**Background**

Cable contractors need to lay and recover heavy cable on building sites, in halls and in tunnels where no truck can go. Today several people roll and lift the reels by hand. We are a small firm that builds machines to order, usually one for each customer. We want a tracked cable reel carrier, with its reel, that one person controls from a safe distance.

**Goals**

- Pick up a full reel from level ground, carry it and set it down with nobody lifting.
- Carry 200 kg of cable: 200 m, 25 mm thick, wound no tighter than 500 mm in diameter.
- Wind in with a pull of 250 N on a full reel, and at 0.8 m/s on an empty one. While cable is drawn off, the reel must not run on.
- Drive loaded at 2.5 km/h on the level, climb 1 in 5 and turn on the spot.
- Drive for three hours on the level without a break for energy.

**Constraints**

- With the reel in its carrying position: at most 2.2 m long, 1.4 m wide and 2.3 m high.
- At most 1,100 kg without cable.
- Mean ground pressure at most 35 kPa when loaded; 150 mm clear between the tracks.
- Stable on level ground with a full reel in any position.
- Rain, mud and grit; no exhaust.
- Customers' equipment is 48 V. Total power 7 kW.
- A stop on the machine and one with the operator. A lost control link must stop all motion. Lost power or one failed supply line must not drop or release the reel.
- Forty machines a year. Customers repair them with ordinary workshop tools and standard spares.
- A middle-priced product: reliability comes first, but forty a year can't repay costly tooling.

## Design

**A reel that must stand behind the machine and ride on top of it**

I start with the reel, since it sizes everything else. Eight 28 mm core bars on a 590 mm circle carry a rolled sheet 2 mm thick, which makes a round core 622 mm across. On bare bars the first layer would bend locally, a supple cable tighter than 500 mm. With 750 mm between the flanges, 30 turns of 25 mm cable lie side by side. Three layers hold 197 m, so 200 m just starts a fourth, at a radius of 411 mm. A reel of 1,010 mm keeps its rims well outside that. Reel and spindle weigh about 69 kg, 23 of them in the sheet, so the arms lift 269 kg.

The simplest carrier would hold the reel low behind its tail. The machine would then be 3.2 m long, and the load would hang 1.15 m behind the last point of ground contact on every bump. Instead, two arms swing it up over the tracks. The spindle then lies at x = 1,363, which is 167 mm ahead of the rear ground contact at 1,530. The rear idler stands on the ground for this reason: it supports the machine while the reel is out. Battery and electrics lie forward as ballast. I estimate that the machine tips at about 335 kg of cable with the arms out; that needs a test.

**130 degrees of lift**

The arm pivot is 712 mm up and the spindle 928 mm from it, so the reel lands after 130° of tilt. The moment is 269 × 9.81 × 0.928 = 2.4 kN m, or about 2.7 with the arms. A cylinder pinned straight to my arm eye would pass only 13 mm from the pivot at landing, and each would need some 100 kN. I put a rocker and a coupler between them, as on an excavator bucket. The lever then never falls below 46 mm. A 70/35 cylinder pulls π/4 × (70² − 35²) × 12 MPa = 34.6 kN, and two give 3.2 kN m.

The price is a lever that changes a lot over the travel, so the arms would speed up near the ground. A tilt sensor and a proportional valve meter them. Counterbalance valves in the ports hold the load if a hose bursts.

The arms are 100 × 100 × 5 tube in S355 on lower halves welded from plate, joined by a 70 mm cross tube. Their size comes from what lies inside: each tip holds crossed jaws, links and a 25/16 cylinder. At 5 MPa it pushes the jaws shut with 2.45 kN. The linkage doesn't lock over centre, so a double check valve sits on the barrel itself. While the reel rides on top, the spindle rests in plate saddles. As the arms go down, the jaws come to carry most of its weight. Bronze ramps guide the reel in if the operator arrives a little to one side.

**Turning the reel by its rims**

A motor on the spindle would need a coupling that engages at every pick-up. I drive the rims instead, with two polyurethane rollers on a frame that swings up. One is driven: 18 N m on a 120 mm roller gives 300 N at the rim, or 151 N m at the reel. A spring-loaded friction brake in one hub is there to stop the reel running on. It takes 25 N m all the time and the loaded bushes about 11 more, so 115 N m is left, about 280 N on the outer layer before the tyres' own rolling loss. At 250 rpm the roller turns the reel at 30 rpm, which is 1.0 m/s on the bare core.

Direction matters here. A 25 mm cylinder at 2 MPa presses each roller on with about 0.6 kN. If the underside of the reel runs toward the front box, the rim's drag pulls the rollers in harder, and a friction coefficient of 0.3 is enough. The other way the drag pushes them off, and the cable pull falls to roughly 140 N even at 0.5. The cable must therefore come in under the reel from behind, or over it from the front.

**Tracks that can spin a loaded machine**

I count on 939 kg empty, the heavier of my estimates, so 1,139 kg loaded. Rubber tracks 200 mm wide with 1,025 mm on the ground give 11.2 kN / 0.41 m² = 27 kPa. Steel tracks would mark hall floors. On 1 in 5, with rolling resistance at a tenth of the weight, I need 3.3 kN. Two drives at 345 N m on a 166 mm pitch radius give 4.15 kN continuously.

A spot turn is harder: at a friction of 0.7 it takes about 470 N m a side, rolling resistance included. That is above the rating but below the 675 N m peak, so turns have to be short. Each drive is a bought unit with a 2 kW motor, brake and 60:1 reducer.

The recoil spring holds each idler with (254 − 222) × 263 = 8.4 kN, which exceeds twice the 4.06 kN peak track pull. The two middle road wheels share a rocking bogie. All wheels are twins, astride the track's guide teeth.

**Making forty**

Most pieces are laser-cut plate and sawn tube, welded; the lift's welded pin eyes are reamed or bored in line afterwards. Sixteen road wheels and four carrier rollers a machine do justify sand casting in ductile iron, with 2° of draft and turned faces. The headed pins are hardened C45, and the lift's turn in lined bushes. Bearings, seals, cylinders, the power pack and the 48 V, 150 Ah battery are bought.

Hoses and leads cross each arm pivot in a free bow. The hull's runs lie beside the battery, so that it lifts straight out once the deck cover is off.

The frame is welded and painted first, and takes the arm bases and the friction drive. Tensioners, road wheels and bogies follow, then the wheel drives. Each sprocket goes on hanging in its slack track; only then do the discs of carrier rollers and idlers go on, one from each side. Electrics, arms, reel and covers come last. The core's sheet is welded to its bars before the flanges are screwed on. It closes the way in between the bars, so the reel's brake is put in and set between the left flange's spokes. The idler has just 35 mm of travel, too little to lift the guide teeth over the wheels, so changing a track means taking off those discs and the sprocket. Hex keys, spanners and circlip pliers do it, so ordinary tools are enough.

**Against the brief**

Size is met: 1,984 mm long over the front fittings, 1,223 wide from spindle end to lift hose, and 2,046 high, against 2,200, 1,400 and 2,300. Mass is met at 823 to 939 kg by estimate, against 1,100; it is to be weighed. Clearance is met at 205 mm against 150, and ground pressure at 27 kPa against 35.

Payload is met for lift and for room, with cable out to 411 mm and the rims' inside at 473; the strength of arms, claws and reel has to be worked out before release. The winding diameter is met: the first layer lies on a round core of 622 mm, against 500. Lifting is met, with 3.2 kN m against 2.7. One person controls it all by radio, whose range is to be tested. Stability is to be tested; the estimate is about 335 kg of cable at tipping.

Winding speed is met at 1.0 m/s against 0.8. The 250 N pull is to be tested in the favourable direction, since rolling loss and wet tyres can use up the margin of 30 N; in the other direction it is missed. If the motor falls short, the roller needs a slower gearbox than 12:1, for which there is speed in hand; if the tyres slip, the swing cylinder needs more pressure. Winding in never needs the unfavourable direction, since cable from behind can go in under the reel and cable from the front over it; the operating instructions show this. The brake's hold during pay-out is missed: a full reel drawn off at 0.8 m/s holds some 65 J, so 36 N m lets it run on about 0.7 m. A firmer brake that frees itself for winding in must be designed and tested.

Speed is met at 3.1 km/h against 2.5, and so is the slope, with 4.15 kN against 3.3. Spot turns are met for short bursts only; the drives' maker must say how long they bear 470 N m. Level driving takes about 1.3 kW from the battery, so 80% of its 7.2 kWh lasts over four hours: met by estimate, to be tested.

Power is met as rated output: two drives of 2 kW, 2.5 for the pump and 0.5 for the roller make 7 kW at 48 V. Drives and pump together would draw 163 A, or 7.8 kW, so the control must limit them; that isn't shown yet. The stop and the radio each open two relay channels, which cut the main contactor, set the brakes and shut the valves. Both stops and the lost link are met by design on the present control board, and the circuit is tested on every machine. Valves on the cylinders keep the reel up and the jaws shut; the jaws' grip on a full reel with the arms lowered is to be tested. There is no exhaust; the sealing against rain and mud is to be tested. Repair with standard spares is met for bearings, seals and screws, open for sprockets and cast wheels until the buyer says whether ours will do, and missed for the control board, which is our own. A bought mobile controller with standard safety relays must replace it; its price and room in the front box have to be worked out. The model that follows still lacks this controller, which holds up its release. The stops, the lost link and the interlock that keeps the claws shut while the arms are up must be proved again on its circuit. Cost has not been worked out.

design.py (build123d, millimetres) builds the pieces and their assembly, and ends with product, the parts list, where each made piece names the folder of its shop programs. Its other words: bodies: what moves as one, the first standing still; joins: how the copies of a body hold; joints: a tree, each at 0 in the pose drawn; stops: copies that meet at the end of a range; loops: pins that close a linkage; couples: gears, screws, belts and cables; springs: their two ends; cables: drawn only; order: each copy with the way it comes from, and how far; show: about six seconds of the product at work; bends: pressed aside as the other moves; carries: the load of its use; yearly: how many are made in a year; spec: the ratings, loads, sizes and flows of such a product; drives: what moves each axis; tools: tool points with their payload. Part 1 of 5:

FILE: design.py
"""Tracked cable reel carrier. x runs from the box's front face to the reel end; the machine's left side is -y."""
import math
from contextlib import contextmanager
from functools import cache

from build123d import *


def polar(radius, angle, about=(0, 0)):
    return about[0] + radius * math.cos(math.radians(angle)), about[1] + radius * math.sin(math.radians(angle))


def bearing_of(a, b):
    return math.degrees(math.atan2(b[1] - a[1], b[0] - a[0]))


def meet(a, ra, b, rb):
    """The point ra from a and rb from b, on the left of the line from a to b."""
    d = math.dist(a, b)
    return polar(ra, bearing_of(a, b) + math.degrees(math.acos((ra ** 2 + d ** 2 - rb ** 2) / (2 * ra * d))), a)


# ---------------------------------------------------------------- standard parts
PITCH = {3: 0.5, 4: 0.7, 5: 0.8, 6: 1, 8: 1.25, 10: 1.5, 12: 1.75, 16: 2, 20: 2.5, 24: 3}  # ISO 261
CLEAR = {3: 3.2, 4: 4.5, 5: 5.5, 6: 6.6, 8: 9, 10: 11, 12: 13.5, 16: 17.5, 20: 21}  # clearance holes
CAP_HEAD = {3: (5.5, 2.5), 4: (7, 3), 5: (8.5, 4), 6: (10, 5), 8: (13, 6), 10: (16, 8), 12: (18, 10), 16: (24, 14)}  # ISO 4762: head, key
HEXAGON = {10: (16, 6.4, 8.4), 12: (18, 7.5, 10.8), 20: (30, 12.5, 18), 24: (36, 15, 12)}  # flats, bolt head, nut (M24: thin)
LOCK_COLLAR = {10: (15, 3), 20: (28.2, 6)}  # ISO 7040: the insert's collar on the nut
WASHER = {5: (5.3, 10, 1), 6: (6.4, 12, 1.6), 12: (13, 24, 2.5), 16: (17, 30, 3)}  # ISO 7089
CIRCLIP = {12: (11.5, 1, 1.8), 16: (15.2, 1, 2.2), 25: (23.9, 1.2, 3), 30: (28.6, 1.5, 3.5), 35: (33, 1.5, 3.9)}  # DIN 471: groove, thickness, width
GROOVE_PLAY, GROOVE_EDGE, CIRCLIP_GAP = 0.1, 3, 1.5
SUNK_HEAD = {6: 13.4, 12: 26.9}  # ISO 10642
LEAD_IN = 0.5
EDGE_BREAK = 0.4  # cut edges that a hand meets are ground or tumbled so far before painting; it isn't drawn
SLIP, TUBE_SLIP = 0.2, 0.4  # a piece that is set into a hole and welded; the same where one of the two is raw tube
PIN_FIT, LUG_PLAY, END_PLAY = 0.05, 0.3, 0.8  # off the pin; on a cut hole; under a circlip
PIN_TIGHT, PIN_SEAT = 0.04, 9  # a lift pin's seat under its head is pressed into its reamed eye, so that the pin turns only in its bushes
SEAT_TIGHT, SEAL_TIGHT, DOWEL_TIGHT = 0.015, 0.2, 0.015  # off the seat of a ball bearing's turning outer ring (N7); on a shaft seal's rubber case; on a dowel

# ---------------------------------------------------------------- hull and deck
HALF, LENGTH = 550, 1950
SKIRT_Z, SKIRT_T, APRON_Z, APRON_T = 530, 4, 255, 3
TAIL = LENGTH - APRON_T
ARCH, ARCH_R, ARCH_START = (1650, 308), 210, 1692  # the skirt's cut-out round the idler
SKIRT_NOTCH = (542, 40, 17)  # middle, length, depth
RAIL_TOP, DECK_T = 600, 3
DECK_TOP = RAIL_TOP + DECK_T
DECK_SEAM, SIDE_SEAM, SEAM_HALF, SEAM_GAP = 1200, 1300, 245, 1  # between the tracks the seam steps forward, ahead of the swing cylinder's foot
EDGE_SCREWS, EDGE_SCREW_W = (1070, 1270, 1330, 1440), 49  # they draw the deck sheets down on the rails
COVER_TIP = 20  # the deck cover goes in with its front lifted so far, under the rollers
HULL_HALF, HULL_T = 210, 3
HULL_IN = HULL_HALF - HULL_T
NOSE_Z, NOSE_X, NOSE_END, NOSE_LIP = 366, 125, 150, 2
BELLY_Z, BELLY_T, BELLY_BEND, BELLY_END, STERN_Z = 205, 3, 4, 1800, 330
DRAIN, DRAINS = 8, [(x, 0) for x in (400, 1500)]
RAIL, RAIL_BOSS, RAIL_TAP = (120, 60, 4), 22, 22  # the tube under each deck edge bears the lift cylinder's 4.6 kN m
BEARER, BEARER_T, BEARER_X = 60, 4, (540, DECK_SEAM)
BEARER_SCREW_X, COVER_BAND = 12, 22  # the deck cover's screws stand in the middle of its gasket
BEARER_SCREWS = [(BEARER_SCREW_X, y) for y in (-345, -115, 115, 345)]
LEDGE, LEDGE_SCREWS = (25, 5), (-106, 106)  # a flat bar along each hull side bears the cover's gasket
LEDGE_AT, LEDGE_L = (sum(BEARER_X) / 2, HULL_HALF + LEDGE[0] / 2), BEARER_X[1] - BEARER_X[0] - BEARER + 1  # its ends reach over the bearers' round corners
HOSE_PORT, HOSE_PORT_Z = 44, 495  # the claw hoses leave the hull
GROMMET_TIGHT = 1.03  # a grommet is larger than its hole
STEP_X, ANCHOR_PLATE_T = 890, 12

# ---------------------------------------------------------------- front box
BOX_L, BOX_TOP, BOX_R, BOX_T, BOX_FLOOR_T = 510, 786, 60, 3, 5
BAY_Z = SKIRT_Z + BOX_FLOOR_T
BAY_HATCH, BAY_HATCH_X = (245, 260), 272  # opening to the hull
FLANGE_W, FLANGE_T = 25, 6
GASKET_T, GASKET_GAP, COVER_GASKET_T, COVER_GAP = 5, 3.5, 3, 2  # a spacer at each screw stops the squeeze
LID_SPACER, COVER_SPACER = (*WASHER[6][:2], GASKET_GAP), (*WASHER[5][:2], COVER_GAP)
LID_T, LID_RIM, LID_PLAY = 2, 22, 1.5
LID_Z, LID_BACK, LID_HALF = BOX_TOP + GASKET_GAP, BOX_L + LID_PLAY, HALF + LID_PLAY + LID_T
LID_TOP = LID_Z + LID_T
LID_SCREWS = [(x, y) for x in (15, BOX_L - 15) for y in (-470, 0, 470)]
LAMP_BOX, LAMP_BOX_AT = (60, 100, 4, 219), (35, 377)  # tube: deep, high, wall, long; its middle in x and y
LAMP_Z, LAMP_D, LAMP_STEP, LAMP_SCREW, LAMP_WIRE = SKIRT_Z - LAMP_BOX[1] / 2, 94, 55, 41, 14
LAMP_BASE, LAMP_TURN, GUARD_FLOOR = 6, 45, 2
LAMP_FEED = 24  # cable hole between lamp box and bay
STOP_AT, SOCKET_AT, ISOLATOR_AT = (5, 722), (-110, 722), (-215, 722)  # y, z on the front
STOP_HOLE, SOCKET_HOLE, ISOLATOR_HOLE, SONAR_HOLE = 22.3, 50.5, 32.5, 30.5
SONAR_Y, SONAR_Z = 170, 497
FRONT_HOLES = [(STOP_AT, STOP_HOLE), (SOCKET_AT, SOCKET_HOLE), (ISOLATOR_AT, ISOLATOR_HOLE), ((-SONAR_Y, SONAR_Z), SONAR_HOLE), ((SONAR_Y, SONAR_Z), SONAR_HOLE)]
UNION_Y, UNION_Z, UNION_HOLE = 531, (746, 712), 14.5
HANDSET_AT, HANDSET_TURN = (235, 345), 12
RECEIVER_AT, RECEIVER, RECEIVER_SCREW = (452, 395), (90, 125, 78), 45

# ---------------------------------------------------------------- running gear
TRACK_Y, TRACK_W, TRACK_LINKS = 445, 200, 68
BELT_T, BELT_EDGE, BELT_CROWN, TREAD_H, CORD = 32, 18, 166, 18, 8.3  # CORD: the pitch line's depth in the belt
GUIDE_H, GUIDE_IN, GUIDE_OUT, WINDOW = 38, 13, 32, (34, 26)
SPROCKET, SPROCKET_R, SPROCKET_T, TEETH, TOOTH = (245, 297), 158, 20, 19, (24, 12, 20)  # tooth: root, tip, height
WHEEL_D, CARRIER_D, IDLER_D, WHEEL_W, WHEEL_GAP = 200, 150, 390, 45, 35
WHEEL_Z, IDLER_Z = (BELT_T + TREAD_H + d / 2 for d in (WHEEL_D, IDLER_D))
FRAME_Z, FRAME, FRAME_X = 265, (60, 80, 5), (445, 1310)  # the frame ends 25 ahead of the idler's edge, clear of the recoil spring's seat
FRAME_TOP, FRAME_LOW = FRAME_Z + FRAME[1] / 2, FRAME_Z - FRAME[1] / 2
HANGER, HANGER_T, HANGER_L, HANGER_DROP = 60, 4, 103, FRAME_LOW - WHEEL_Z
HANGER_DRAIN = 10  # the carrier roller's upright post drains so far above its foot
WHEEL_X, CARRIER, IDLER = (505, 1215), (897, FRAME_TOP + HANGER_DROP), (1530, IDLER_Z)
BEAM, BEAM_X = (80, 50, 4), (500, 1220)
BEAM_Z, BEAM_HALF, CAP_T = FRAME_TOP + BEAM[1] / 2, TRACK_Y + FRAME[0] / 2, 3
VENT = 5  # in closed tubes
BOGIE, BOGIE_SPAN, BOGIE_T, BOGIE_IN, BOGIE_EYE = (872, 262), 120, 10, 86, 28
BOGIE_DROP = BOGIE[1] - WHEEL_Z
BOGIE_SHAFT, BOGIE_BOSS, BOGIE_BUSH = 30, 50, (30, 34, 30)
BOGIE_STOP, BOGIE_STOP_X = (40, 30, 32), 140
WHEEL_BEARING, IDLER_BEARING = (25, 34, 52, 20.6), (35, 46, 72, 27)  # 3205 and 3207: bore, inner ring, outside, width
SEAT_Z, COLLAR, IDLER_COLLAR = 8, 32, 45  # the bearing's depth in the hub; the axles' middles
SHOULDER, WHEEL_AXLE_HALF, IDLER_AXLE_HALF = WHEEL_GAP + SEAT_Z, 68, 75
WHEEL_SEAL, IDLER_SEAL, CAP_SEAL = (COLLAR, 45, 7), (IDLER_COLLAR, 65, 7), (WHEEL_BEARING[0], 35, 7)  # DIN 3760 AS: shaft, seat, width
HUB_D, HUB_BACK_D, HUB_H, RIM_T, WEB, RIB, DRAFT, CAST_R = 84, 72, 38, 10, (14, 21), (8, 35), 2, 4
HUB_CAP, HUB_DOME, HUB_SCREW_R, HUB_TAP = (80, 5), (55, 3, 1), 33.5, 13  # dome: diameter, height, chamfer
IDLER_RIM_T, IDLER_DISC_T, IDLER_DISC_Z, IDLER_RING = 6, 4, 39, (220, 3)
IDLER_HUB, IDLER_HUB_BACK, IDLER_HUB_H, IDLER_HUB_STEP = 120, 96, 48, 24
IDLER_CAP, IDLER_DOME, IDLER_SCREW_R = (118, 5), (82, 7, 3), 50
SLIDER, SLIDER_X = (50, 70, 4), (990, 1574)
SLIDER_PLAY, SLIDER_FIT_END = 0.3, 1350  # up to there it is milled to its frame's measured bore, with this play a side, and left bare
SLIDER_FIT = [size - 2 * (FRAME[2] + SLIDER_PLAY) for size in FRAME[:2]]
SLIDER_GROOVE = (10, 1.2)  # underneath; it clears the frame tube's seam and spreads the grease
SLIDER_LUG_T, SLIDER_LUG_R, SLIDER_LUG_HOLE = 20, 32, 24  # the lug closes the slider's rear end
# The recoil spring is preloaded to 8.4 kN, over twice the track's pull at peak torque; its stroke lets the track ride over the sprocket's teeth
RECOIL, RECOIL_FREE, RECOIL_RATE, RECOIL_STROKE = (63, 38, 222), 254, 263, 28  # outside, bore, fitted length; free length; N/mm
SPRING_SEAT_T, SPRING_GUIDE = 8, (36, 7)  # guide: tube and wall
NIPPLE_X, NIPPLE_WASHER = 1280, (*WASHER[6][:2], 2)  # the slider is greased from below
TENSION_ROD, TENSION_X, TENSION_Z = 550, 1070, BEAM_Z + 3
ROD_SLEEVE = (27, 3)  # takes the nuts' clamping force across the rear beam
DRIVE_STAY_R, DRIVE_STAY_HOLE = 62, (155, 70)  # the drive flange reaches back round the front beam; its hole: place, size
DRIVE_TUBE, DRIVE_FACE, DRIVE_FLANGE, DRIVE_PILOT, DRIVE_BOLT_R = (152, 5), 385, (220, 12), 140, 95
DRUM_D, DRUM_END, SPROCKET_BOLT_R, SPROCKET_BOLTS = 180, 137, 101, 9
DRUM_SEAT = TRACK_Y - SPROCKET_T / 2 - DRIVE_FACE
MOTOR_D, MOTOR_BACK, BRAKE_L, GEARING = 130, -210, 48, 60
BOGIE_SWING = math.degrees(math.asin((FRAME_LOW - BOGIE_STOP[2] - COLLAR / 2 - BOGIE[1]) / math.hypot(BOGIE_SPAN, BOGIE_DROP)) + math.atan2(BOGIE_DROP, BOGIE_SPAN))

# ---------------------------------------------------------------- arms and their linkage
ARM_Y, ARM, ARM_WALL, ARM_PLATE_T = 486, 100, 5, 6
PIVOT, LOWER_L, LOWER_ANGLE, UPPER_L, UPPER_ANGLE = (1780, 712), 390, 141, 595, 101
MITRE = (LOWER_ANGLE - UPPER_ANGLE) / 2
MITRE_RUN = ARM / 2 * math.tan(math.radians(MITRE))
ELBOW = polar(LOWER_L, LOWER_ANGLE, PIVOT)
SPINDLE = polar(UPPER_L, UPPER_ANGLE, ELBOW)
ARM_PIN, ARM_BOSS, ARM_BUSH = 35, 55, (35, 39, 30)
ARM_SHIM = (ARM_PIN + 0.2, 45, 2.5)  # each pack is chosen on assembly, to take up the welded arms' span
CROSS_TUBE, CROSS_AT = (70, 5), 100
LINK_PIN, LINK_BOSS, LINK_BUSH, ROCKER_BUSH = 25, 40, (25, 28, 20), (25, 28, 10)
ARM_EYE = (198, -18)  # the coupler's pin, along and across the lower arm
KNUCKLE = polar(ARM_EYE[1], LOWER_ANGLE + 90, polar(ARM_EYE[0], LOWER_ANGLE, PIVOT))
ROCKER_FOOT, ROCKER_L, ROCKER_W, ROCKER_T, ROCKER_IN = (1600, 655), 232, 50, 10, 11
ROCKER_HOLES = [(62 + 17 * k, 11 * (-1) ** k) for k in range(8)]
ROCKER_HOLE = 14
COUPLER_L, COUPLER_W, COUPLER_T = 203, 48, 20
ROD_PIN = meet(ROCKER_FOOT, ROCKER_L, KNUCKLE, COUPLER_L)
ANCHOR, LUG_R, LUG_OUT, ANCHOR_LUG_T, LUG_T = (595, 675), 32, 32.5, 12, 10
FORK_H, FORK_NOSE, FORK_BLOCK, FORK_BLOCK_H, FORK_BLOCK_TOP, ROD_THREAD = 64, 50, (90, 115), 50, 30, 24
LIFT = dict(bore=70, tube=82, rod=35, stroke=345, closed=math.dist(ANCHOR, ROD_PIN), base=45, head=700, ports=(80, 605), port_top=58)
KNUCKLE_LOW = meet(meet(ANCHOR, LIFT["closed"] + LIFT["stroke"], ROCKER_FOOT, ROCKER_L), COUPLER_L, PIVOT, math.hypot(*ARM_EYE))
TILT = math.floor(10 * (bearing_of(PIVOT, KNUCKLE) - bearing_of(PIVOT, KNUCKLE_LOW))) / 10  # the cylinders' own ends stop the arms both ways
BASE_X, BASE_T, BRACKET_T, BRACKET_IN = (1530, 1945), 10, 10, 53
BASE_TOP = DECK_TOP + BASE_T
BASE_BOLTS = [(x, e * w) for x, w in ((1548, 38), (1705, 38), (1920, 28)) for e in (-1, 1)]  # the rear pair leaves room for the brackets' welds and a socket
BASE_DOWEL, BASE_DOWELS = (12, 24), [(1548, 0), (1880, 0)]  # reamed with both bases lined up on one bar through their pivot eyes
HOSE_X, HOSE_W, LEAD_HOLE = 1735, 30, 14
BASE_HOSES, BASE_LEADS = [(HOSE_X, e * HOSE_W) for e in (-1, 1)], [(HOSE_X, 0)]
OIL_PORT, OIL_PITCH, OIL_TAP, OIL_STEM = 12, 1.5, 14, 10  # ISO 9974 M12 x 1.5
HOSE_BOSS_L, HOSE_BOSS_HOLE = RAIL[1] + DECK_T + BASE_T, RAIL_BOSS + 4  # the claws' oil crosses rail, deck and base in welded bosses
ROCKER_ANGLE = bearing_of(ROCKER_FOOT, ROD_PIN)
SWITCH_AT = polar(ROCKER_W / 2 - 4, ROCKER_ANGLE + 90, polar(45, ROCKER_ANGLE, ROCKER_FOOT))  # the rocker's edge leaves it within 10 degrees of tilt
ROCKER_LOW = 40  # the rocker's angle 6 degrees of tilt before the reel lands; there its edge reaches the second switch
SWITCH_X = {"arms raised": SWITCH_AT[0],
            "arms lowered": ROCKER_FOOT[0] + (SWITCH_AT[1] - ROCKER_FOOT[1]) / math.tan(math.radians(ROCKER_LOW)) + ROCKER_W / 2 / math.sin(math.radians(ROCKER_LOW))}
SWITCH_W, SWITCH_PLATE_T, SWITCH_GAP = 52, 6, 4
TILT_SENSOR, TILT_SENSOR_X, TILT_SENSOR_SCREWS = (36, 30, 20), 300, [(0, -22), (0, 22)]  # on the right arm's back plate

# ---------------------------------------------------------------- claws: u up the arm from the spindle's axis, v across it
SPINDLE_D, SPINDLE_WALL, SPINDLE_Y = 60, 5, (-655, 565)
ARM_TOP, ARM_SHOULDER, ARM_EAR = -34, -46, 22
JAW_PIVOT, JAW_EYE, SLIDE_U, CLAW_STROKE = (-50, 0), (-10, 56), -90, 50
CLAW_PIN, JAW_PIN = 16, 12
JAW_T, JAW_IN, JAW_R, JAW_HUB, JAW_HORN = 10, 11, 52, 17, [(62, -5), (104, -36), (115, -27), (84, 12)]
BITE_PLAY, BITE_ANGLE, CLAW_RESERVE = 0.5, 45, 5  # the cylinder has so much stroke left when the jaws bite
CLAW_LINK_T, CLAW_LINK_W, CLAW_KNEE, FRONT_LINK_IN, REAR_LINK_IN = 8, 26, (-60, 46), 22, 11
CHEEK_T, CHEEK_W, CHEEK_END = 12, 78, -357
CHEEK_IN = ARM / 2 - ARM_WALL - CHEEK_T
CHEEK_SCREWS = [(u, v) for u in (-60, -115, -250) for v in (-30, 30)]
SLOT_START, SLOT_END, SLOT_W = SLIDE_U + CLAW_RESERVE, -165, 18
MOUTH = [(-142, 66), (-195, 42)]  # the stepped notch in front and back of the arm: bottom, width
HOSE_MOUTH = (-555, 76)
CLAW_RAM = dict(closed=195, stroke=CLAW_STROKE + CLAW_RESERVE, eye=64, pin=CLAW_PIN)
CLAW_RAM_U = SLIDE_U - CLAW_STROKE - CLAW_RAM["closed"]
SMALL_RAM = dict(bore=25, tube=35, rod=16, neck=18, eye=28, port=27)
SLEEVE, JAW_SPACER, RAM_PIN_L = (24, 11), 26, ARM - 2 * ARM_WALL - 1
PIPE_V, PIPE_W, PIPE_CLAMP_U, PIPE_END_U = -30, 14, -500, -575  # the check valve's feed pipes end in reach of the elbow's opening
SHOE, SHOE_END, SHOE_RAMP, SHOE_HOLE = (80, 8), -69, (12, 1), 25  # a ramp inside each arm leads the reel's hub in from 35 aside and covers the pin's end

# ---------------------------------------------------------------- reel
REEL_D, RIM_D, RIM_WALL, RIM_Y, SPOKES, SPOKE_ANGLE = 1010, 32, 2, 385, 8, 121
RIM_R, RIM_ARC = (REEL_D - RIM_D) / 2, 359.9  # the hoop's ends are butt welded under a spoke
SPOKE, SPOKE_BEND = (40, 20, 2.5), 2.5
REEL_HUB, REEL_HUB_L, REEL_RECESS, REEL_BUSH, REEL_BUSH_FLANGE, REEL_PLAY = 120, 46, (92, 10), (70, 30), (84, 4), 0.5
REEL_HUB_Y = 379  # each hub stands 26 off its arm's shoe
SPOKE_RIM = math.sqrt(RIM_R ** 2 - (SPOKE[0] / 2) ** 2)  # where a spoke's leg meets the rim's centre line
SPOKE_START = math.sqrt((REEL_HUB / 2) ** 2 - (SPOKE[0] / 2 - SPOKE_BEND - SPOKE[2]) ** 2)
SPOKE_END = SPOKE_RIM - math.sqrt((RIM_D / 2) ** 2 - (SPOKE[1] / 2 - SPOKE_BEND - SPOKE[2]) ** 2)
BAR_R, BAR, PLUG_L, PLUG_LIP = 295, (28, 2.5), 25, 3
BAR_HALF = RIM_Y - SPOKE[1] / 2
CORE_R, CORE_T, CORE_L, CORE_SEAM = BAR_R + (BAR[0] + SLIP) / 2, 2, 2 * BAR_HALF - 1, 1  # the sheet round the bars
RING_T, OUTER_BAND, RUNG, INNER_BANDS = 3, (410, 428), 14, [(130, 143), (180, 193)]
REEL_DOWN = bearing_of(PIVOT, SPINDLE) - math.degrees(math.asin((REEL_D / 2 - PIVOT[1]) / math.dist(PIVOT, SPINDLE)))  # the tilt at which the reel stands on the ground
HUB_FACE = REEL_HUB_Y - REEL_HUB_L / 2
SET_COLLAR = (80, 22)
# The pay-out brake lies inside the left hub: its spring presses with 1 kN, for 25 N m, and three jack screws set it
LINING, DRAG_T, DRAG_BORE = (116, 96, 3), 5, SPINDLE_D + 1
DRAG_SPRING, DRAG_FREE, DRAG_RATE = (78, DRAG_BORE, 8), 12, 250  # outside, bore, fitted length; free length; N/mm
PRESSURE_RING, JACK_GAP, JACK_SCREW, JACK_R = (80, DRAG_BORE, 3), 4, 25, 36
BRAKE_COLLAR, BRAKE_DOWEL, BRAKE_DOWEL_R = (100, 22), (6, 32), 44

# ---------------------------------------------------------------- friction drive of the reel
DRIVE_BASE_X, DRIVE_BASE_HALF, DRIVE_BASE_T, TONGUE = (1460, 1765), 365, 6, (1205, 45)
DRIVE_BASE_TOP = DECK_TOP + DRIVE_BASE_T
DRIVE_BASE_BOLTS = [(1500, -335), (1500, 335), (1740, -260), (1740, 260), (1285, 0), (1420, 0)]
PAD, BLOCK_Y, BLOCK_H, BLOCK_BOLTS = (170, 50, 15), 335, 42.9, 121  # UCP206
RIB_PLATE, RIB_Y = (160, 38, 8), 265
SWING, SWING_L, SWING_ANGLE, SWING_SHAFT, SWING_HALF = (1675, DRIVE_BASE_TOP + PAD[2] + BLOCK_H), 382, 162.5, 30, 360
SWING_IN, SWING_T, SWING_ROOT, SWING_TIP, SWING_BELLY = 295, 10, 34, 46, (150, 68)
SWING_TIE, SWING_TIE_AT, SWING_EYE, SMALL_LUG_T, SMALL_LUG_IN = (40, 3), 170, (215, 10), 8, 11
SWING_RIB, SWING_RIB_AT, SWING_RIB_TURN = (60, 16, 6), (267, 0), -30  # on each swing arm's inner face
SWING_PIN = polar(SWING_EYE[1], SWING_ANGLE + 90, polar(SWING_EYE[0], SWING_ANGLE, SWING))
SWING_ANCHOR = (1235, 640)
SWING_RAM = dict(closed=math.dist(SWING_ANCHOR, SWING_PIN), stroke=140, eye=20, pin=JAW_PIN)  # 13 are left when the rollers meet the rims
ROLLER = polar(SWING_L, SWING_ANGLE, SWING)
ROLLER_D, TYRE_W, TYRE_BORE, TYRE_STRETCH, TYRE_SQUEEZE, ROLLER_FLANGE = 120, 70, 80, 4, 1.5, (92, 10)
ROLLER_NECK, STUB_ROOT, STUB_RECESS, CENTRE_HOLE = (68, 20), 22, (34, 1.5), (8, 5)
GEAR_MOTOR, GEAR_BRAKE_L, GEAR_NOSE, GEAR_SCREW_R, ROLLER_SHAFT, KEY = (80, 125), 25, (50, 38), 34, 20, (6, 18)
ROLLER_BEARING, ROLLER_SLEEVE, SLEEVE_FLANGE, SLEEVE_NECK, SLEEVE_BORE = (30, 39, 55, 19), (56, 44), (84, 8), 37, 22  # 3006 on a sleeve round the motor's shaft
DOG, DOG_PIN, DOG_PIN_R, DOG_PLAY = (46, 20), (8, 20), 18, 0.6  # two pins in open slots pass the motor's torque and no side load
SWING_LIFT = SWING_ANGLE - bearing_of(SWING, meet(SWING, SWING_L, SPINDLE, (REEL_D + ROLLER_D) / 2 - TYRE_SQUEEZE))
DECK_UNIONS = {"swing up": (1400, -150), "swing down": (1436, -150)}
GLANDS, GLAND, GLAND_STEM, GLAND_HOLE = [(1620, -105), (1620, -65), (ROCKER_FOOT[0], 385)], 20, 11, 20.5  # roller motor; its Hall sensors and brake; arm switches

# ---------------------------------------------------------------- what the box and the hull hold
BATTERY, BATTERY_X, BATTERY_BOLTS = (520, 340, 276), 870, (278, 120)
BATTERY_RAIL, BATTERY_RAIL_L = (40, 15), 2 * HULL_IN - 30
BATTERY_Z = BELLY_Z + BELLY_T + BATTERY_RAIL[1]
PACK_AT, PACK_BOLTS = (270, 285), [(x, y) for x in (15, 125) for y in (-72, 72)]
VALVES_AT, VALVE_BOLTS = (445, 0), [(x, y) for x in (-22, 22) for y in (-135, 135)]
BOARD_AT, BOARD, BOARD_HOLES, STANDOFF = (165, -305), (200, 110, 1.6), [(x, y) for x in (-94, 94) for y in (-49, 49)] + [(5, -35), (-14, 14)], 10
BOARD_PLUGS = {"valves": (-58, 46), "contactor": (-28, 46), "pump": (-13, 46), "left brake": (2, 46), "right brake": (17, 46), "roller brake": (32, 46), "left lamps": (47, 46), "right lamps": (62, 46), "mirror": (78, 46),
               "supply": (-80, -46), "stop": (-64, -46), "receiver": (-43, -46), "drives": (-24, -46), "battery": (-11, -46), "tilt": (3, -46),
               "left sonar": (17, -46), "right sonar": (30, -46), "arms raised": (43, -46), "arms lowered": (56, -46), "left claw": (69, -46), "right claw": (82, -46)}
STUD_H = 10
UNITS = {  # length, width, height, screws, places, terminals
    "Track controller": (190, 110, 55, 4, [(170, -455), (170, 455)], {"plus": (65, 25), "minus": (65, -25), "motor": (20, 0), "hall": (-20, 0), "can in": (-60, 25), "can out": (-60, -25)}),
    "Roller controller": (130, 80, 40, 2, [(400, -460)], {"plus": (-35, 20), "minus": (-35, -20), "motor": (0, 0), "hall": (20, -22), "can in": (35, 0)}),
    "Converter": (130, 64, 35, 2, [(400, -372)], {"plus": (35, 16), "minus": (35, -16), "out": (-35, 0)}),
    "Bus block": (190, 70, 25, 2, [(382, -272)], {**{f"plus {k}": (-66 + 26 * k, 18) for k in range(6)}, **{f"minus {k}": (-66 + 26 * k, -18) for k in range(6)}}),
    "Main fuse": (130, 40, 30, 2, [(330, -175)], {"in": (35, 0), "out": (-35, 0)}),
    "Control fuse": (70, 30, 22, 2, [(90, -150)], {"in": (12, 0), "out": (-12, 0)}),
    "Contactor": (100, 60, 70, 2, [(180, -185)], {"in": (-22, 14), "out": (22, 14), "tap": (-22, -16), "mirror": (0, -16), "coil": (22, -16)}),
}


def unit_screws(name):
    length, width, _, screws, _, _ = UNITS[name]
    return [(x * (length / 2 - 6), y * (width / 2 - 10)) for x in (-1, 1) for y in ((-1, 1) if screws == 4 else (0,))]


def shifted(points, by):
    return [(x + by[0], y + by[1]) for x, y in points]


BAY_TAPS = {5: [p for name in UNITS for at in UNITS[name][4] for p in shifted(unit_screws(name), at)],
            6: shifted(PACK_BOLTS, PACK_AT) + shifted(VALVE_BOLTS, VALVES_AT), 3: shifted(BOARD_HOLES, BOARD_AT)}
COVER_SCREWS = [(at + e * x, y) for at, e in zip(BEARER_X, (1, -1)) for x, y in BEARER_SCREWS] + [(LEDGE_AT[0] + x, s * LEDGE_AT[1]) for x in LEDGE_SCREWS for s in (-1, 1)]
RAIL_IN = ARM_Y - RAIL[0] / 2
LAMP_SCREWS = [polar(r, 90 - LAMP_TURN, (y, 0)) for y in (-LAMP_STEP, LAMP_STEP) for r in (-LAMP_SCREW, LAMP_SCREW)]
BLOCK_FEET = [(SWING[0] + e * BLOCK_BOLTS / 2, s * BLOCK_Y) for e in (-1, 1) for s in (-1, 1)]

# ---------------------------------------------------------------- features that many pieces share
ON = (Align.CENTER, Align.CENTER, Align.MIN)
UNDER = (Align.CENTER, Align.CENTER, Align.MAX)


def round_the(radius, count, start=0):
    return [polar(radius, start + 360 * k / count) for k in range(count)]


def rims(part, radius, *levels):
    """A round piece's edges of that radius at those heights."""
    return [e for e in part.edges().filter_by(GeomType.CIRCLE) if abs(e.radius - radius) < 1e-3 and any(abs(e.arc_center.Z - z) < 1e-3 for z in levels)]


def corners(sketch, *points):
    return [v for v in sketch.vertices() if any(math.dist((v.X, v.Y), p) < 1e-3 for p in points)]


def tangents(circles):
    """For circles (centre, radius) in counter-clockwise order: the outward direction of the straight that leaves each."""
    return [bearing_of(a, b) - math.degrees(math.acos((ra - rb) / math.dist(a, b))) for (a, ra), (b, rb) in zip(circles, circles[1:] + circles[:1])]


def wrapped(*circles):
    """The outline that a band takes round circles (centre, radius) in counter-clockwise order; radius 0 is a corner."""
    out = tangents(list(circles))
    with BuildSketch(mode=Mode.PRIVATE) as outline:
        with BuildLine():
            for k, (centre, radius) in enumerate(circles):
                after, reach = circles[(k + 1) % len(circles)]
                if radius:
                    CenterArc(centre, radius, out[k - 1], (out[k] - out[k - 1]) % 360)
                Line(polar(radius, out[k], centre), polar(reach, out[k], after))
        make_face()
    return outline.sketch


def tube_section(width, height, wall):
    with BuildSketch(mode=Mode.PRIVATE) as section:
        RectangleRounded(width, height, 2 * wall)
        RectangleRounded(width - 2 * wall, height - 2 * wall, wall, mode=Mode.SUBTRACT)
    return section.sketch


def tapped(size, depth):
    """A blind tapped hole below z = 0, with the drilled length under the thread."""
    with BuildPart(mode=Mode.PRIVATE) as hole:
        Cylinder(size / 2, depth, align=UNDER)
        Cylinder((size - PITCH[size]) / 2, depth + 3 * PITCH[size], align=UNDER)
    return hole.part


def ring(outside, bore, length, lead_in=0):
    """A plain ring or tube from z = 0 up."""
    with BuildPart(mode=Mode.PRIVATE) as part:
        with BuildSketch():
            Circle(outside / 2)
            Circle(bore / 2, mode=Mode.SUBTRACT)
        extrude(amount=length)
        if lead_in:
            chamfer(part.edges().filter_by(GeomType.CIRCLE), lead_in)
    return part.part


def groove(size):
    """The room for a DIN 471 circlip, from z = 0 up."""
    return ring(size + 2, CIRCLIP[size][0], CIRCLIP[size][1] + GROOVE_PLAY)


# ================================================================ hull and deck; side plates are drawn in the machine's x and z
HULL_LINE = [(BOX_T, NOSE_Z), (NOSE_X, BELLY_Z), (BELLY_END, BELLY_Z), (TAIL, STERN_Z)]


@cache
def make_hull_side():
    with BuildPart() as side:
        with BuildSketch():
            Polygon((NOSE_END, BELLY_Z), *HULL_LINE[2:], (TAIL, RAIL_TOP), (BOX_L, RAIL_TOP), (BOX_L, SKIRT_Z), (NOSE_END, SKIRT_Z), align=None)
            with Locations([(x, RAIL_TOP - BEARER / 2) for x in BEARER_X]):
                Rectangle(BEARER + TUBE_SLIP, BEARER, mode=Mode.SUBTRACT)
            with Locations([(x, BEAM_Z - TUBE_SLIP / 2) for x in BEAM_X]):  # the hull sits on the beams
                RectangleRounded(BEAM[0] + TUBE_SLIP, BEAM[1] + TUBE_SLIP, 2 * BEAM[2], mode=Mode.SUBTRACT)
            with Locations(SPROCKET):
                Circle(DRIVE_PILOT / 2, mode=Mode.SUBTRACT)
            with Locations((BASE_HOSES[0][0], HOSE_PORT_Z)):
                Circle(HOSE_PORT / 2, mode=Mode.SUBTRACT)
        extrude(amount=HULL_T)
    return side.part


@cache
def make_nose_cheek():
    with BuildPart() as cheek:
        with BuildSketch():
            Polygon(*HULL_LINE[:2], (NOSE_END, BELLY_Z), (NOSE_END, SKIRT_Z), (BOX_T, SKIRT_Z), align=None)
        extrude(amount=HULL_T)
    return cheek.part


@cache
def make_belly_plate():
    with BuildPart() as belly:
        with BuildSketch(Plane.XZ):
            with BuildLine():
                FilletPolyline(*HULL_LINE, radius=BELLY_BEND + BELLY_T)
                offset(amount=BELLY_T, side=Side.LEFT)
            make_face()
        extrude(amount=HULL_IN, both=True)
        with Locations(DRAINS):
            Hole(DRAIN / 2)
    return belly.part


@cache
def make_apron():
    with BuildPart() as apron:
        with BuildSketch():
            with Locations((0, (APRON_Z + DECK_TOP) / 2)):
                Rectangle(2 * HALF, DECK_TOP - APRON_Z)
        extrude(amount=APRON_T)
    return apron.part


@cache
def make_skirt():
    step = RAIL_TOP + ANCHOR_PLATE_T
    with BuildPart() as skirt:
        with BuildSketch():
            Polygon((BOX_L, SKIRT_Z), (ARCH_START, SKIRT_Z), (ARCH_START, ARCH[1]), (ARCH[0] + ARCH_R, ARCH[1]), (ARCH[0] + ARCH_R, APRON_Z), (TAIL, APRON_Z), (TAIL, DECK_TOP), (STEP_X, DECK_TOP), (STEP_X, step), (BOX_L, step), align=None)
            with Locations(ARCH):
                Circle(ARCH_R, mode=Mode.SUBTRACT)
            with Locations((SKIRT_NOTCH[0], step)):
                Rectangle(SKIRT_NOTCH[1], 2 * SKIRT_NOTCH[2], mode=Mode.SUBTRACT)
        extrude(amount=SKIRT_T)
    return skirt.part


@cache
def make_deck_rail():  # the left one lies upside down
    with BuildPart() as rail:
        with BuildSketch(Plane.YZ.offset(BOX_L)):
            add(tube_section(*RAIL))
        extrude(amount=TAIL - BOX_L)
        for spots, d in ((BASE_BOLTS + BASE_HOSES, RAIL_BOSS + SLIP), (BASE_LEADS, LEAD_HOLE), (BASE_DOWELS, BASE_DOWEL[0]), ([(x, EDGE_SCREW_W) for x in EDGE_SCREWS], 5)):
            with Locations(spots):
                Hole(d / 2)
    return rail.part


@cache
def make_rail_boss():  # welded into both walls of a rail, for an arm base's bolt
    with BuildPart() as boss:
        Cylinder(RAIL_BOSS / 2, RAIL[1], align=UNDER)
        chamfer(boss.edges().filter_by(GeomType.CIRCLE), 2 * LEAD_IN)
        add(tapped(12, RAIL_TAP), mode=Mode.SUBTRACT)
    return boss.part


@cache
def make_hose_boss():  # a bulkhead with an oil port at each end
    with BuildPart() as boss:
        Cylinder(RAIL_BOSS / 2, HOSE_BOSS_L, align=UNDER)
        chamfer(boss.edges().filter_by(GeomType.CIRCLE), 2 * LEAD_IN)
        with Locations(Pos(), Pos(0, 0, -HOSE_BOSS_L) * Rot(180, 0, 0)):
            CounterBoreHole((OIL_PORT - OIL_PITCH) / 2, OIL_PORT / 2, OIL_TAP)
    return boss.part


@cache
def make_deck_strip():
    with BuildPart() as strip:
        with BuildSketch():
            with Locations(((STEP_X + SIDE_SEAM) / 2, 0)):
                Rectangle(SIDE_SEAM - STEP_X, RAIL[0])
            with Locations([(x, EDGE_SCREW_W) for x in EDGE_SCREWS if x < SIDE_SEAM]):
                Circle(CLEAR[5] / 2, mode=Mode.SUBTRACT)
        extrude(amount=DECK_T)
    return strip.part


@cache
def make_deck_bearer():
    with BuildPart() as bearer:
        with BuildSketch(Plane.XZ):
            add(tube_section(BEARER, BEARER, BEARER_T))
        extrude(amount=RAIL_IN, both=True)
        with Locations([(x, y, BEARER / 2) for x, y in BEARER_SCREWS]):
            Hole(5 / 2, 2 * BEARER_T)
    return bearer.part


@cache
def make_cover_ledge():
    with BuildPart() as ledge:
        Box(LEDGE_L, *LEDGE, align=UNDER)
        with Locations([(x, 0) for x in LEDGE_SCREWS]):
            Hole(5 / 2)
    return ledge.part


BASE_HOLES = [(BASE_BOLTS, CLEAR[12]), (BASE_DOWELS, BASE_DOWEL[0]), (BASE_HOSES, HOSE_BOSS_HOLE), (BASE_LEADS, LEAD_HOLE)]


@cache
def make_rear_deck():
    with BuildPart() as deck:
        with BuildSketch():
            for seam, half in ((DECK_SEAM, SEAM_HALF), (SIDE_SEAM, HALF - SKIRT_T)):
                with Locations(((seam + TAIL) / 2, 0)):
                    Rectangle(TAIL - seam, 2 * half)
            for spots, d in BASE_HOLES + [([(x, EDGE_SCREW_W) for x in EDGE_SCREWS if x > SIDE_SEAM], CLEAR[5])]:
                with Locations([(x, s * (ARM_Y + w)) for s in (-1, 1) for x, w in spots]):
                    Circle(d / 2, mode=Mode.SUBTRACT)
            for spots, d in ((DRIVE_BASE_BOLTS, CLEAR[10]), (GLANDS, GLAND_HOLE), (list(DECK_UNIONS.values()), UNION_HOLE)):
                with Locations(spots):
                    Circle(d / 2, mode=Mode.SUBTRACT)
        extrude(amount=DECK_T)
    return deck.part


@cache
def make_deck_cover():  # it comes out between the cylinders
    with BuildPart() as cover:
        with BuildSketch() as outline:
            with Locations(((BOX_L + SIDE_SEAM) / 2, 0)):
                Rectangle(SIDE_SEAM - BOX_L - 2 * SEAM_GAP, 2 * (RAIL_IN - SEAM_GAP))
            with Locations((SIDE_SEAM, 0)):
                Rectangle(2 * (SIDE_SEAM - DECK_SEAM + SEAM_GAP), 2 * (SEAM_HALF + SEAM_GAP), mode=Mode.SUBTRACT)
            fillet(outline.vertices(), 2)
            with Locations(COVER_SCREWS):
                Circle(CLEAR[5] / 2, mode=Mode.SUBTRACT)
        extrude(amount=DECK_T)
    return cover.part


@cache
def make_cover_gasket():  # along both bearers and both hull sides, all round the hull's opening
    span = BEARER_X[1] - BEARER_X[0] - 2 * BEARER_SCREW_X
    with BuildPart() as gasket:
        with BuildSketch():
            with Locations([(LEDGE_AT[0] + e * span / 2, 0) for e in (-1, 1)]):
                Rectangle(COVER_BAND, 2 * (RAIL_IN - SEAM_GAP))
            with Locations([(LEDGE_AT[0], s * (HULL_IN + HULL_HALF + LEDGE[0]) / 2) for s in (-1, 1)]):
                Rectangle(span, HULL_T + LEDGE[0])
            with Locations(COVER_SCREWS):
                Circle((COVER_SPACER[1] + 1) / 2, mode=Mode.SUBTRACT)
        extrude(amount=COVER_GASKET_T)
    return gasket.part


@cache
def make_anchor_plate():
    with BuildPart() as plate:
        with BuildSketch():
            with Locations(((BOX_L + STEP_X) / 2, 0)):
                Rectangle(STEP_X - BOX_L, RAIL[0])
        extrude(amount=ANCHOR_PLATE_T)
    return plate.part


@cache
def make_anchor_lug():
    foot = RAIL_TOP + ANCHOR_PLATE_T
    with BuildPart() as lug:
        with BuildSketch():
            add(wrapped(((ANCHOR[0] - 55, foot), 0), ((ANCHOR[0] + LUG_R, foot), 0), (ANCHOR, LUG_R)))
            with Locations(ANCHOR):
                Circle(LINK_PIN / 2, mode=Mode.SUBTRACT)
        extrude(amount=ANCHOR_LUG_T)
    return lug.part


@cache
def make_battery_rail():
    with BuildPart() as rail:
        Box(BATTERY_RAIL[0], BATTERY_RAIL_L, BATTERY_RAIL[1], align=ON)
        with Locations([(0, s * BATTERY_BOLTS[1]) for s in (-1, 1)]):
            Hole(10 / 2)
    return rail.part


# ================================================================ front box
def box_plan(inset, back):
    """The box seen from above, so far inside its wall's outer face, and ending at x = back."""
    with BuildSketch(mode=Mode.PRIVATE) as plan:
        with Locations(((inset + back) / 2, 0)):
            Rectangle(back - inset, 2 * (HALF - inset))
        fillet(plan.vertices().group_by(Axis.X)[0], BOX_R - inset)
    return plan.sketch


@cache
def make_box_wall():
    with BuildPart() as wall:
        with BuildSketch(Plane.XY.offset(SKIRT_Z)):
            add(box_plan(0, BOX_L))
            add(box_plan(BOX_T, BOX_L), mode=Mode.SUBTRACT)
        extrude(amount=BOX_TOP - SKIRT_Z)
        with BuildSketch(Plane.YZ):  # the hull's front hangs from it
            with Locations((0, SKIRT_Z)):
                Rectangle(2 * HULL_HALF, SKIRT_Z - NOSE_Z + NOSE_LIP, align=(Align.CENTER, Align.MAX))
        extrude(amount=BOX_T)
        with BuildSketch(Plane.YZ):
            for at, d in FRONT_HOLES:
                with Locations(at):
                    Circle(d / 2)
        extrude(amount=BOX_T, mode=Mode.SUBTRACT)
    return wall.part


@cache
def make_box_floor():
    with BuildPart() as floor:
        with BuildSketch():
            add(box_plan(BOX_T, BOX_L - BOX_T))
            with Locations((BAY_HATCH_X, 0)):
                RectangleRounded(*BAY_HATCH, 20, mode=Mode.SUBTRACT)
            with Locations([(LAMP_BOX_AT[0], s * LAMP_BOX_AT[1]) for s in (-1, 1)]):
                Circle(LAMP_FEED / 2, mode=Mode.SUBTRACT)
            for size, spots in BAY_TAPS.items():
                with Locations(spots):
                    Circle(size / 2, mode=Mode.SUBTRACT)
        extrude(amount=BOX_FLOOR_T)
    return floor.part


@cache
def make_box_back():
    with BuildPart() as back:
        with BuildSketch():
            with Locations((0, (SKIRT_Z + BOX_TOP) / 2)):
                Rectangle(2 * (HALF - BOX_T), BOX_TOP - SKIRT_Z)
            with Locations([(s * UNION_Y, z) for s in (-1, 1) for z in UNION_Z]):
                Circle(UNION_HOLE / 2, mode=Mode.SUBTRACT)
        extrude(amount=BOX_T)
    return back.part


def lid_seat(hole, thickness):
    with BuildPart(mode=Mode.PRIVATE) as seat:
        with BuildSketch():
            add(box_plan(BOX_T, BOX_L - BOX_T))
            add(box_plan(BOX_T + FLANGE_W, BOX_L - BOX_T - FLANGE_W), mode=Mode.SUBTRACT)
            with Locations(LID_SCREWS):
                Circle(hole / 2, mode=Mode.SUBTRACT)
        extrude(amount=thickness)
    return seat.part


@cache
def make_box_flange():
    return lid_seat(6, FLANGE_T)


@cache
def make_lid_gasket():
    return lid_seat(LID_SPACER[1] + 1, GASKET_T)


@cache
def make_lid_top():
    with BuildPart() as lid:
        with BuildSketch():
            add(box_plan(-LID_PLAY, LID_BACK))
            with Locations(LID_SCREWS):
                Circle(CLEAR[6] / 2, mode=Mode.SUBTRACT)
            with Locations(RECEIVER_AT):
                Circle(GLAND_HOLE / 2, mode=Mode.SUBTRACT)
                with Locations((0, -RECEIVER_SCREW), (0, RECEIVER_SCREW)):
                    Circle(CLEAR[5] / 2, mode=Mode.SUBTRACT)
        extrude(amount=LID_T)
    return lid.part


@cache
def make_lid_rim():
    with BuildPart() as rim:
        with BuildSketch():
            add(box_plan(-LID_PLAY - LID_T, LID_BACK))
            add(box_plan(-LID_PLAY, LID_BACK), mode=Mode.SUBTRACT)
        extrude(amount=LID_RIM)
    return rim.part


@cache
def make_lid_back_rim():  # it stiffens the lid's rear edge and sheds the rain
    with BuildPart() as rim:
        Box(2 * LID_HALF, LID_RIM, LID_T, align=ON)
    return rim.part


@cache
def make_lamp_box():
    deep, high, wall, long = LAMP_BOX
    with BuildPart() as box:
        with BuildSketch(Plane.XZ):
            add(tube_section(deep, high, wall))
        extrude(amount=long / 2, both=True)
        with BuildSketch(Plane.YZ):
            with Locations(LAMP_SCREWS):
                Circle(4 / 2)
            with Locations((-LAMP_STEP, 0), (LAMP_STEP, 0)):
                Circle(LAMP_WIRE / 2)
        extrude(amount=-deep, mode=Mode.SUBTRACT)
        Cylinder(LAMP_FEED / 2, high, align=ON, mode=Mode.SUBTRACT)
    return box.part


def end_cap(width, height, wall):
    with BuildPart(mode=Mode.PRIVATE) as cap:
        with BuildSketch():
            RectangleRounded(width, height, 2 * wall)
        extrude(amount=CAP_T)
    return cap.part


@cache
def make_lamp_box_end():
    return end_cap(*LAMP_BOX[:3])


# ================================================================ track frames
def cross_beam():
    with BuildPart(mode=Mode.PRIVATE) as beam:
        with BuildSketch(Plane.XZ):
            add(tube_section(*BEAM))
        extrude(amount=BEAM_HALF, both=True)
    return beam.part


@cache
def make_front_beam():
    with BuildPart() as beam:
        add(cross_beam())
        Cylinder(VENT / 2, BEAM[1], align=UNDER, mode=Mode.SUBTRACT)
    return beam.part


@cache
def make_rear_beam():
    with BuildPart() as beam:
        add(cross_beam())
        with BuildSketch(Plane.YZ):  # for the tension rods
            with Locations([(s * TRACK_Y, TENSION_Z - BEAM_Z) for s in (-1, 1)]):
                Circle(CLEAR[20] / 2)
        extrude(amount=BEAM[0], both=True, mode=Mode.SUBTRACT)
    return beam.part


ROD_SLEEVE_L = BEAM[0] - 2 * BEAM[2] - SLIP


@cache
def make_rod_sleeve():  # it keeps the tension rod's nuts from crushing the beam
    return ring(ROD_SLEEVE[0], ROD_SLEEVE[0] - 2 * ROD_SLEEVE[1], ROD_SLEEVE_L)


@cache
def make_beam_end():
    return end_cap(*BEAM)


@cache
def make_track_frame():
    with BuildPart() as frame:
        with BuildSketch(Plane.YZ.offset(FRAME_X[0])):
            add(tube_section(*FRAME))
        extrude(amount=FRAME_X[1] - FRAME_X[0])
        with BuildSketch(Plane.XZ):
            with Locations((BOGIE[0], BOGIE[1] - FRAME_Z)):
                Circle((BOGIE_BOSS + SLIP) / 2)
        extrude(amount=FRAME[0], both=True, mode=Mode.SUBTRACT)
        with Locations((NIPPLE_X, 0)):
            Cylinder(6 / 2, FRAME[1], align=UNDER, mode=Mode.SUBTRACT)
    return frame.part


@cache
def make_frame_end():
    return end_cap(*FRAME)


@cache
def make_axle_post():
    with BuildPart() as post:
        with BuildSketch():
            add(tube_section(HANGER, HANGER, HANGER_T))
        extrude(amount=HANGER_L)
        with BuildSketch(Plane.XZ):
            with Locations((0, HANGER_DROP)):
                Circle((COLLAR + SLIP) / 2)
            with Locations((0, HANGER_DRAIN)):
                Circle(DRAIN / 2)
        extrude(amount=HANGER, both=True, mode=Mode.SUBTRACT)
    return post.part


def axle(bearing, collar, half):
    """Two journals with a circlip groove each, either side of a collar."""
    bore, _, _, width = bearing
    with BuildPart(mode=Mode.PRIVATE) as part:
        Cylinder(bore / 2, 2 * half)
        Cylinder(collar / 2, 2 * SHOULDER)
        chamfer(rims(part, bore / 2, -half, half) + rims(part, collar / 2, -SHOULDER, SHOULDER), LEAD_IN)
        with Locations(Pos(0, 0, SHOULDER + width), Rot(180, 0, 0) * Pos(0, 0, SHOULDER + width)):
            add(groove(bore), mode=Mode.SUBTRACT)
    return part.part


@cache
def make_wheel_axle():
    return axle(WHEEL_BEARING, COLLAR, WHEEL_AXLE_HALF)


@cache
def make_idler_axle():
    return axle(IDLER_BEARING, IDLER_COLLAR, IDLER_AXLE_HALF)


BOGIE_AXLE_TAP, BOGIE_SHAFT_TAP = 24, 30


@cache
def make_bogie_axle():
    with BuildPart() as part:
        add(axle(WHEEL_BEARING, COLLAR, BOGIE_IN))
        with Locations(Pos(0, 0, BOGIE_IN), Rot(180, 0, 0) * Pos(0, 0, BOGIE_IN)):
            add(tapped(12, BOGIE_AXLE_TAP), mode=Mode.SUBTRACT)
    return part.part


@cache
def make_bogie_shaft():
    with BuildPart() as shaft:
        Cylinder((BOGIE_SHAFT - PIN_FIT) / 2, 2 * BOGIE_IN)
        chamfer(shaft.edges().filter_by(GeomType.CIRCLE), LEAD_IN)
        with Locations(Pos(0, 0, BOGIE_IN), Rot(180, 0, 0) * Pos(0, 0, BOGIE_IN)):
            add(tapped(16, BOGIE_SHAFT_TAP), mode=Mode.SUBTRACT)
    return shaft.part


BOGIE_BOSS_L = 2 * BOGIE_IN - 1

@cache
def make_bogie_boss():
    seat = BOGIE_BUSH[2]
    with BuildPart() as boss:
        Cylinder(BOGIE_BOSS / 2, BOGIE_BOSS_L)
        Hole((BOGIE_SHAFT + 2) / 2)
        with Locations((0, 0, -(BOGIE_BOSS_L - seat) / 2), (0, 0, (BOGIE_BOSS_L - seat) / 2)):
            Cylinder(BOGIE_BUSH[1] / 2, seat, mode=Mode.SUBTRACT)
        chamfer([e for d in (BOGIE_BOSS, BOGIE_BUSH[1]) for e in rims(boss, d / 2, -BOGIE_BOSS_L / 2, BOGIE_BOSS_L / 2)], LEAD_IN)
    return boss.part


@cache
def make_bogie_plate():
    ends = [(s * BOGIE_SPAN, -BOGIE_DROP) for s in (-1, 1)]
    with BuildPart() as plate:
        with BuildSketch() as outline:
            for end in ends:
                add(wrapped(((0, -8), BOGIE_EYE + 10), (end, BOGIE_EYE)))
            fillet([v for v in outline.vertices() if abs(v.X) < 1e-3 and v.Y < -BOGIE_EYE], 8)
            Circle(CLEAR[16] / 2, mode=Mode.SUBTRACT)
        extrude(amount=BOGIE_T)
        with Locations([(*end, BOGIE_T) for end in ends]):
            CounterSinkHole(CLEAR[12] / 2, SUNK_HEAD[12] / 2, counter_sink_angle=90)
    return plate.part


@cache
def make_bogie_stop():
    with BuildPart() as stop:
        Box(*BOGIE_STOP, align=UNDER)
    return stop.part


def wheel_blank(diameter, stock=0):
    """Hub, web, rim and three ribs as cast, with stock on the faces that are turned."""
    lean, r = math.tan(math.radians(DRAFT)), diameter / 2
    low, high = WEB
    roots = [(HUB_BACK_D / 2 + low * lean, low), (r - RIM_T - low * lean, low), (r - RIM_T - (WHEEL_W - high) * lean, high), (HUB_D / 2 + (HUB_H - high) * lean, high)]
    edge, drop = r + stock, stock * lean
    tread = [(edge, -stock), (edge + 1, (low + high) / 2), (edge, WHEEL_W + stock)] if stock else [(r, 0), (r, WHEEL_W)]
    with BuildPart(mode=Mode.PRIVATE) as wheel:
        with BuildSketch(Plane.XZ) as section:
            Polygon((0, -stock), (HUB_BACK_D / 2 - drop, -stock), *roots[:2], (r - RIM_T + drop, -stock), *tread, (r - RIM_T + drop, WHEEL_W + stock), *roots[2:], (HUB_D / 2 - drop, HUB_H + stock), (0, HUB_H + stock), align=None)
            fillet(corners(section, *roots), CAST_R)
        revolve(axis=Axis.Z)
        for angle in (0, 120, 240):
            with BuildSketch(Plane.YZ.rotated((0, 0, angle)).offset(HUB_BACK_D / 2)) as rib:
                foot = RIB[0] / 2 + (RIB[1] - high) * lean
                Polygon((-foot, high), (foot, high), (RIB[0] / 2, RIB[1]), (-RIB[0] / 2, RIB[1]), align=None)
                with Locations((0, high - 1)):
                    Rectangle(3 * RIB[0], 2)
                fillet(corners(rib, (-foot, high), (foot, high)), 3)
                fillet(rib.vertices().group_by(Axis.Y)[-1], 2)
            extrude(amount=r - RIM_T / 2 - HUB_BACK_D / 2)
    return wheel.part


WHEEL_EDGE, SEAT_LIP = 2, 3  # the lip is the wall of a cap's spigot


def cast_wheel(diameter):
    seat = (WHEEL_BEARING[2] - SEAT_TIGHT) / 2
    with BuildPart(mode=Mode.PRIVATE) as wheel:
        add(wheel_blank(diameter))
        with Locations((0, 0, HUB_H)):
            CounterBoreHole(WHEEL_SEAL[1] / 2, seat, HUB_H - SEAT_Z)
        chamfer(rims(wheel, diameter / 2, 0, WHEEL_W), WHEEL_EDGE)
        chamfer(rims(wheel, seat, HUB_H) + rims(wheel, WHEEL_SEAL[1] / 2, SEAT_Z), LEAD_IN)
        with Locations([(*p, HUB_H) for p in round_the(HUB_SCREW_R, 3)]):
            add(tapped(6, HUB_TAP), mode=Mode.SUBTRACT)
    return wheel.part


@cache
def make_road_wheel():
    return cast_wheel(WHEEL_D)


@cache
def make_carrier_roller():
    return cast_wheel(CARRIER_D)


def bearing_cap(size, dome, bearing, hub_height, screw_r, bore=0):
    """Its spigot reaches down the seat to the bearing's outer ring; its flange is bedded on sealant."""
    reach, seat = hub_height - SEAT_Z - bearing[3], bearing[2] / 2 - PIN_FIT
    with BuildPart(mode=Mode.PRIVATE) as cap:
        Cylinder(size[0] / 2, size[1], align=ON)
        Cylinder(seat, reach, align=UNDER)
        Cylinder(seat - SEAT_LIP, reach, align=UNDER, mode=Mode.SUBTRACT)
        Cylinder(dome[0] / 2, size[1] + dome[1], align=ON)
        chamfer(rims(cap, dome[0] / 2, size[1] + dome[1]), dome[2])
        chamfer(rims(cap, size[0] / 2, size[1]) + rims(cap, seat, -reach), LEAD_IN)
        if bore:
            Hole(bore / 2)
            chamfer(rims(cap, bore / 2, 0), LEAD_IN)
        with Locations(round_the(screw_r, 3)):
            Hole(CLEAR[6] / 2)
    return cap.part


@cache
def make_hub_cap():
    return bearing_cap(HUB_CAP, HUB_DOME, WHEEL_BEARING, HUB_H, HUB_SCREW_R)


@cache
def make_bogie_hub_cap():
    return bearing_cap(HUB_CAP, HUB_DOME, WHEEL_BEARING, HUB_H, HUB_SCREW_R, bore=CAP_SEAL[1])


@cache
def make_idler_cap():
    return bearing_cap(IDLER_CAP, IDLER_DOME, IDLER_BEARING, IDLER_HUB_H, IDLER_SCREW_R)


@cache
def make_idler_hub():
    seat = (IDLER_BEARING[2] - SEAT_TIGHT) / 2
    with BuildPart() as hub:
        Cylinder(IDLER_HUB_BACK / 2, IDLER_HUB_H, align=ON)
        with Locations((0, 0, IDLER_HUB_H)):
            Cylinder(IDLER_HUB / 2, IDLER_HUB_H - IDLER_HUB_STEP, align=UNDER)
            CounterBoreHole(IDLER_SEAL[1] / 2, seat, IDLER_HUB_H - SEAT_Z)
        chamfer(rims(hub, seat, IDLER_HUB_H) + rims(hub, IDLER_SEAL[1] / 2, SEAT_Z) + rims(hub, IDLER_HUB / 2, IDLER_HUB_H) + rims(hub, IDLER_HUB_BACK / 2, 0), LEAD_IN)
        with Locations([(*p, IDLER_HUB_H) for p in round_the(IDLER_SCREW_R, 3)]):
            add(tapped(6, HUB_TAP), mode=Mode.SUBTRACT)
    return hub.part


@cache
def make_idler_rim():
    return ring(IDLER_D, IDLER_D - 2 * IDLER_RIM_T, WHEEL_W)


@cache
def make_idler_disc():
    return ring(IDLER_D - 2 * IDLER_RIM_T - SLIP, IDLER_HUB + SLIP, IDLER_DISC_T)


@cache
def make_idler_doubler():
    return ring(IDLER_RING[0], IDLER_HUB + SLIP, IDLER_RING[1])


@cache
def make_idler_slider():
    guided = SLIDER_FIT_END - SLIDER_X[0]
    with BuildPart() as slider:
        with BuildSketch(Plane.YZ.offset(SLIDER_X[0])):
            add(tube_section(*SLIDER))
        extrude(amount=SLIDER_X[1] - SLIDER_X[0])
        with BuildSketch(Plane.YZ.offset(SLIDER_X[0])):
            Rectangle(*FRAME[:2])
            Rectangle(*SLIDER_FIT, mode=Mode.SUBTRACT)
        extrude(amount=guided, mode=Mode.SUBTRACT)
        with BuildSketch(Plane.XY.offset(-SLIDER_FIT[1] / 2)):
            with Locations((SLIDER_X[0], 0)):
                SlotOverall(2 * guided, SLIDER_GROOVE[0])
        extrude(amount=SLIDER_GROOVE[1], mode=Mode.SUBTRACT)
        with BuildSketch(Plane.XZ):
            with Locations((IDLER[0], IDLER_Z - FRAME_Z)):  # the axle lies in the tube's floor and is welded all round
                Circle((IDLER_COLLAR + SLIP) / 2)
        extrude(amount=SLIDER[0], both=True, mode=Mode.SUBTRACT)
    return slider.part


@cache
def make_slider_lug():
    foot, half = FRAME_Z - SLIDER[1] / 2 - TENSION_Z, SLIDER[0] / 2
    with BuildPart() as lug:
        with BuildSketch():
            add(wrapped(((-half, foot), 4), ((half, foot), 4), ((0, 0), SLIDER_LUG_R)))  # with a ledge for the weld
            Circle(SLIDER_LUG_HOLE / 2, mode=Mode.SUBTRACT)
        extrude(amount=SLIDER_LUG_T)
    return lug.part


@cache
def make_spring_seat():
    return ring(RECOIL[0], CLEAR[20], SPRING_SEAT_T)


@cache
def make_spring_guide():  # it keeps the spring straight, and its end stops the recoil short of solid
    return ring(SPRING_GUIDE[0], SPRING_GUIDE[0] - 2 * SPRING_GUIDE[1], RECOIL[2] - RECOIL_STROKE)


DRIVE_TUBE_L = DRIVE_FACE - DRIVE_FLANGE[1] - HULL_HALF


@cache
def make_drive_tube():
    return ring(DRIVE_TUBE[0], DRIVE_TUBE[0] - 2 * DRIVE_TUBE[1], DRIVE_TUBE_L)


@cache
def make_drive_flange():
    beam = BEAM_X[0] - SPROCKET[0], BEAM_Z - SPROCKET[1]
    with BuildPart() as flange:
        with BuildSketch():
            add(wrapped(((0, 0), DRIVE_FLANGE[0] / 2), (beam, DRIVE_STAY_R)))
            Circle(DRIVE_PILOT / 2, mode=Mode.SUBTRACT)
            with Locations(beam):
                RectangleRounded(BEAM[0] + TUBE_SLIP, BEAM[1] + TUBE_SLIP, 2 * BEAM[2], mode=Mode.SUBTRACT)
            with Locations(round_the(DRIVE_BOLT_R, 6)):
                Circle(CLEAR[10] / 2, mode=Mode.SUBTRACT)
            with Locations(polar(DRIVE_STAY_HOLE[0], bearing_of((0, 0), beam))):
                Circle(DRIVE_STAY_HOLE[1] / 2, mode=Mode.SUBTRACT)
        extrude(amount=DRIVE_FLANGE[1])
    return flange.part
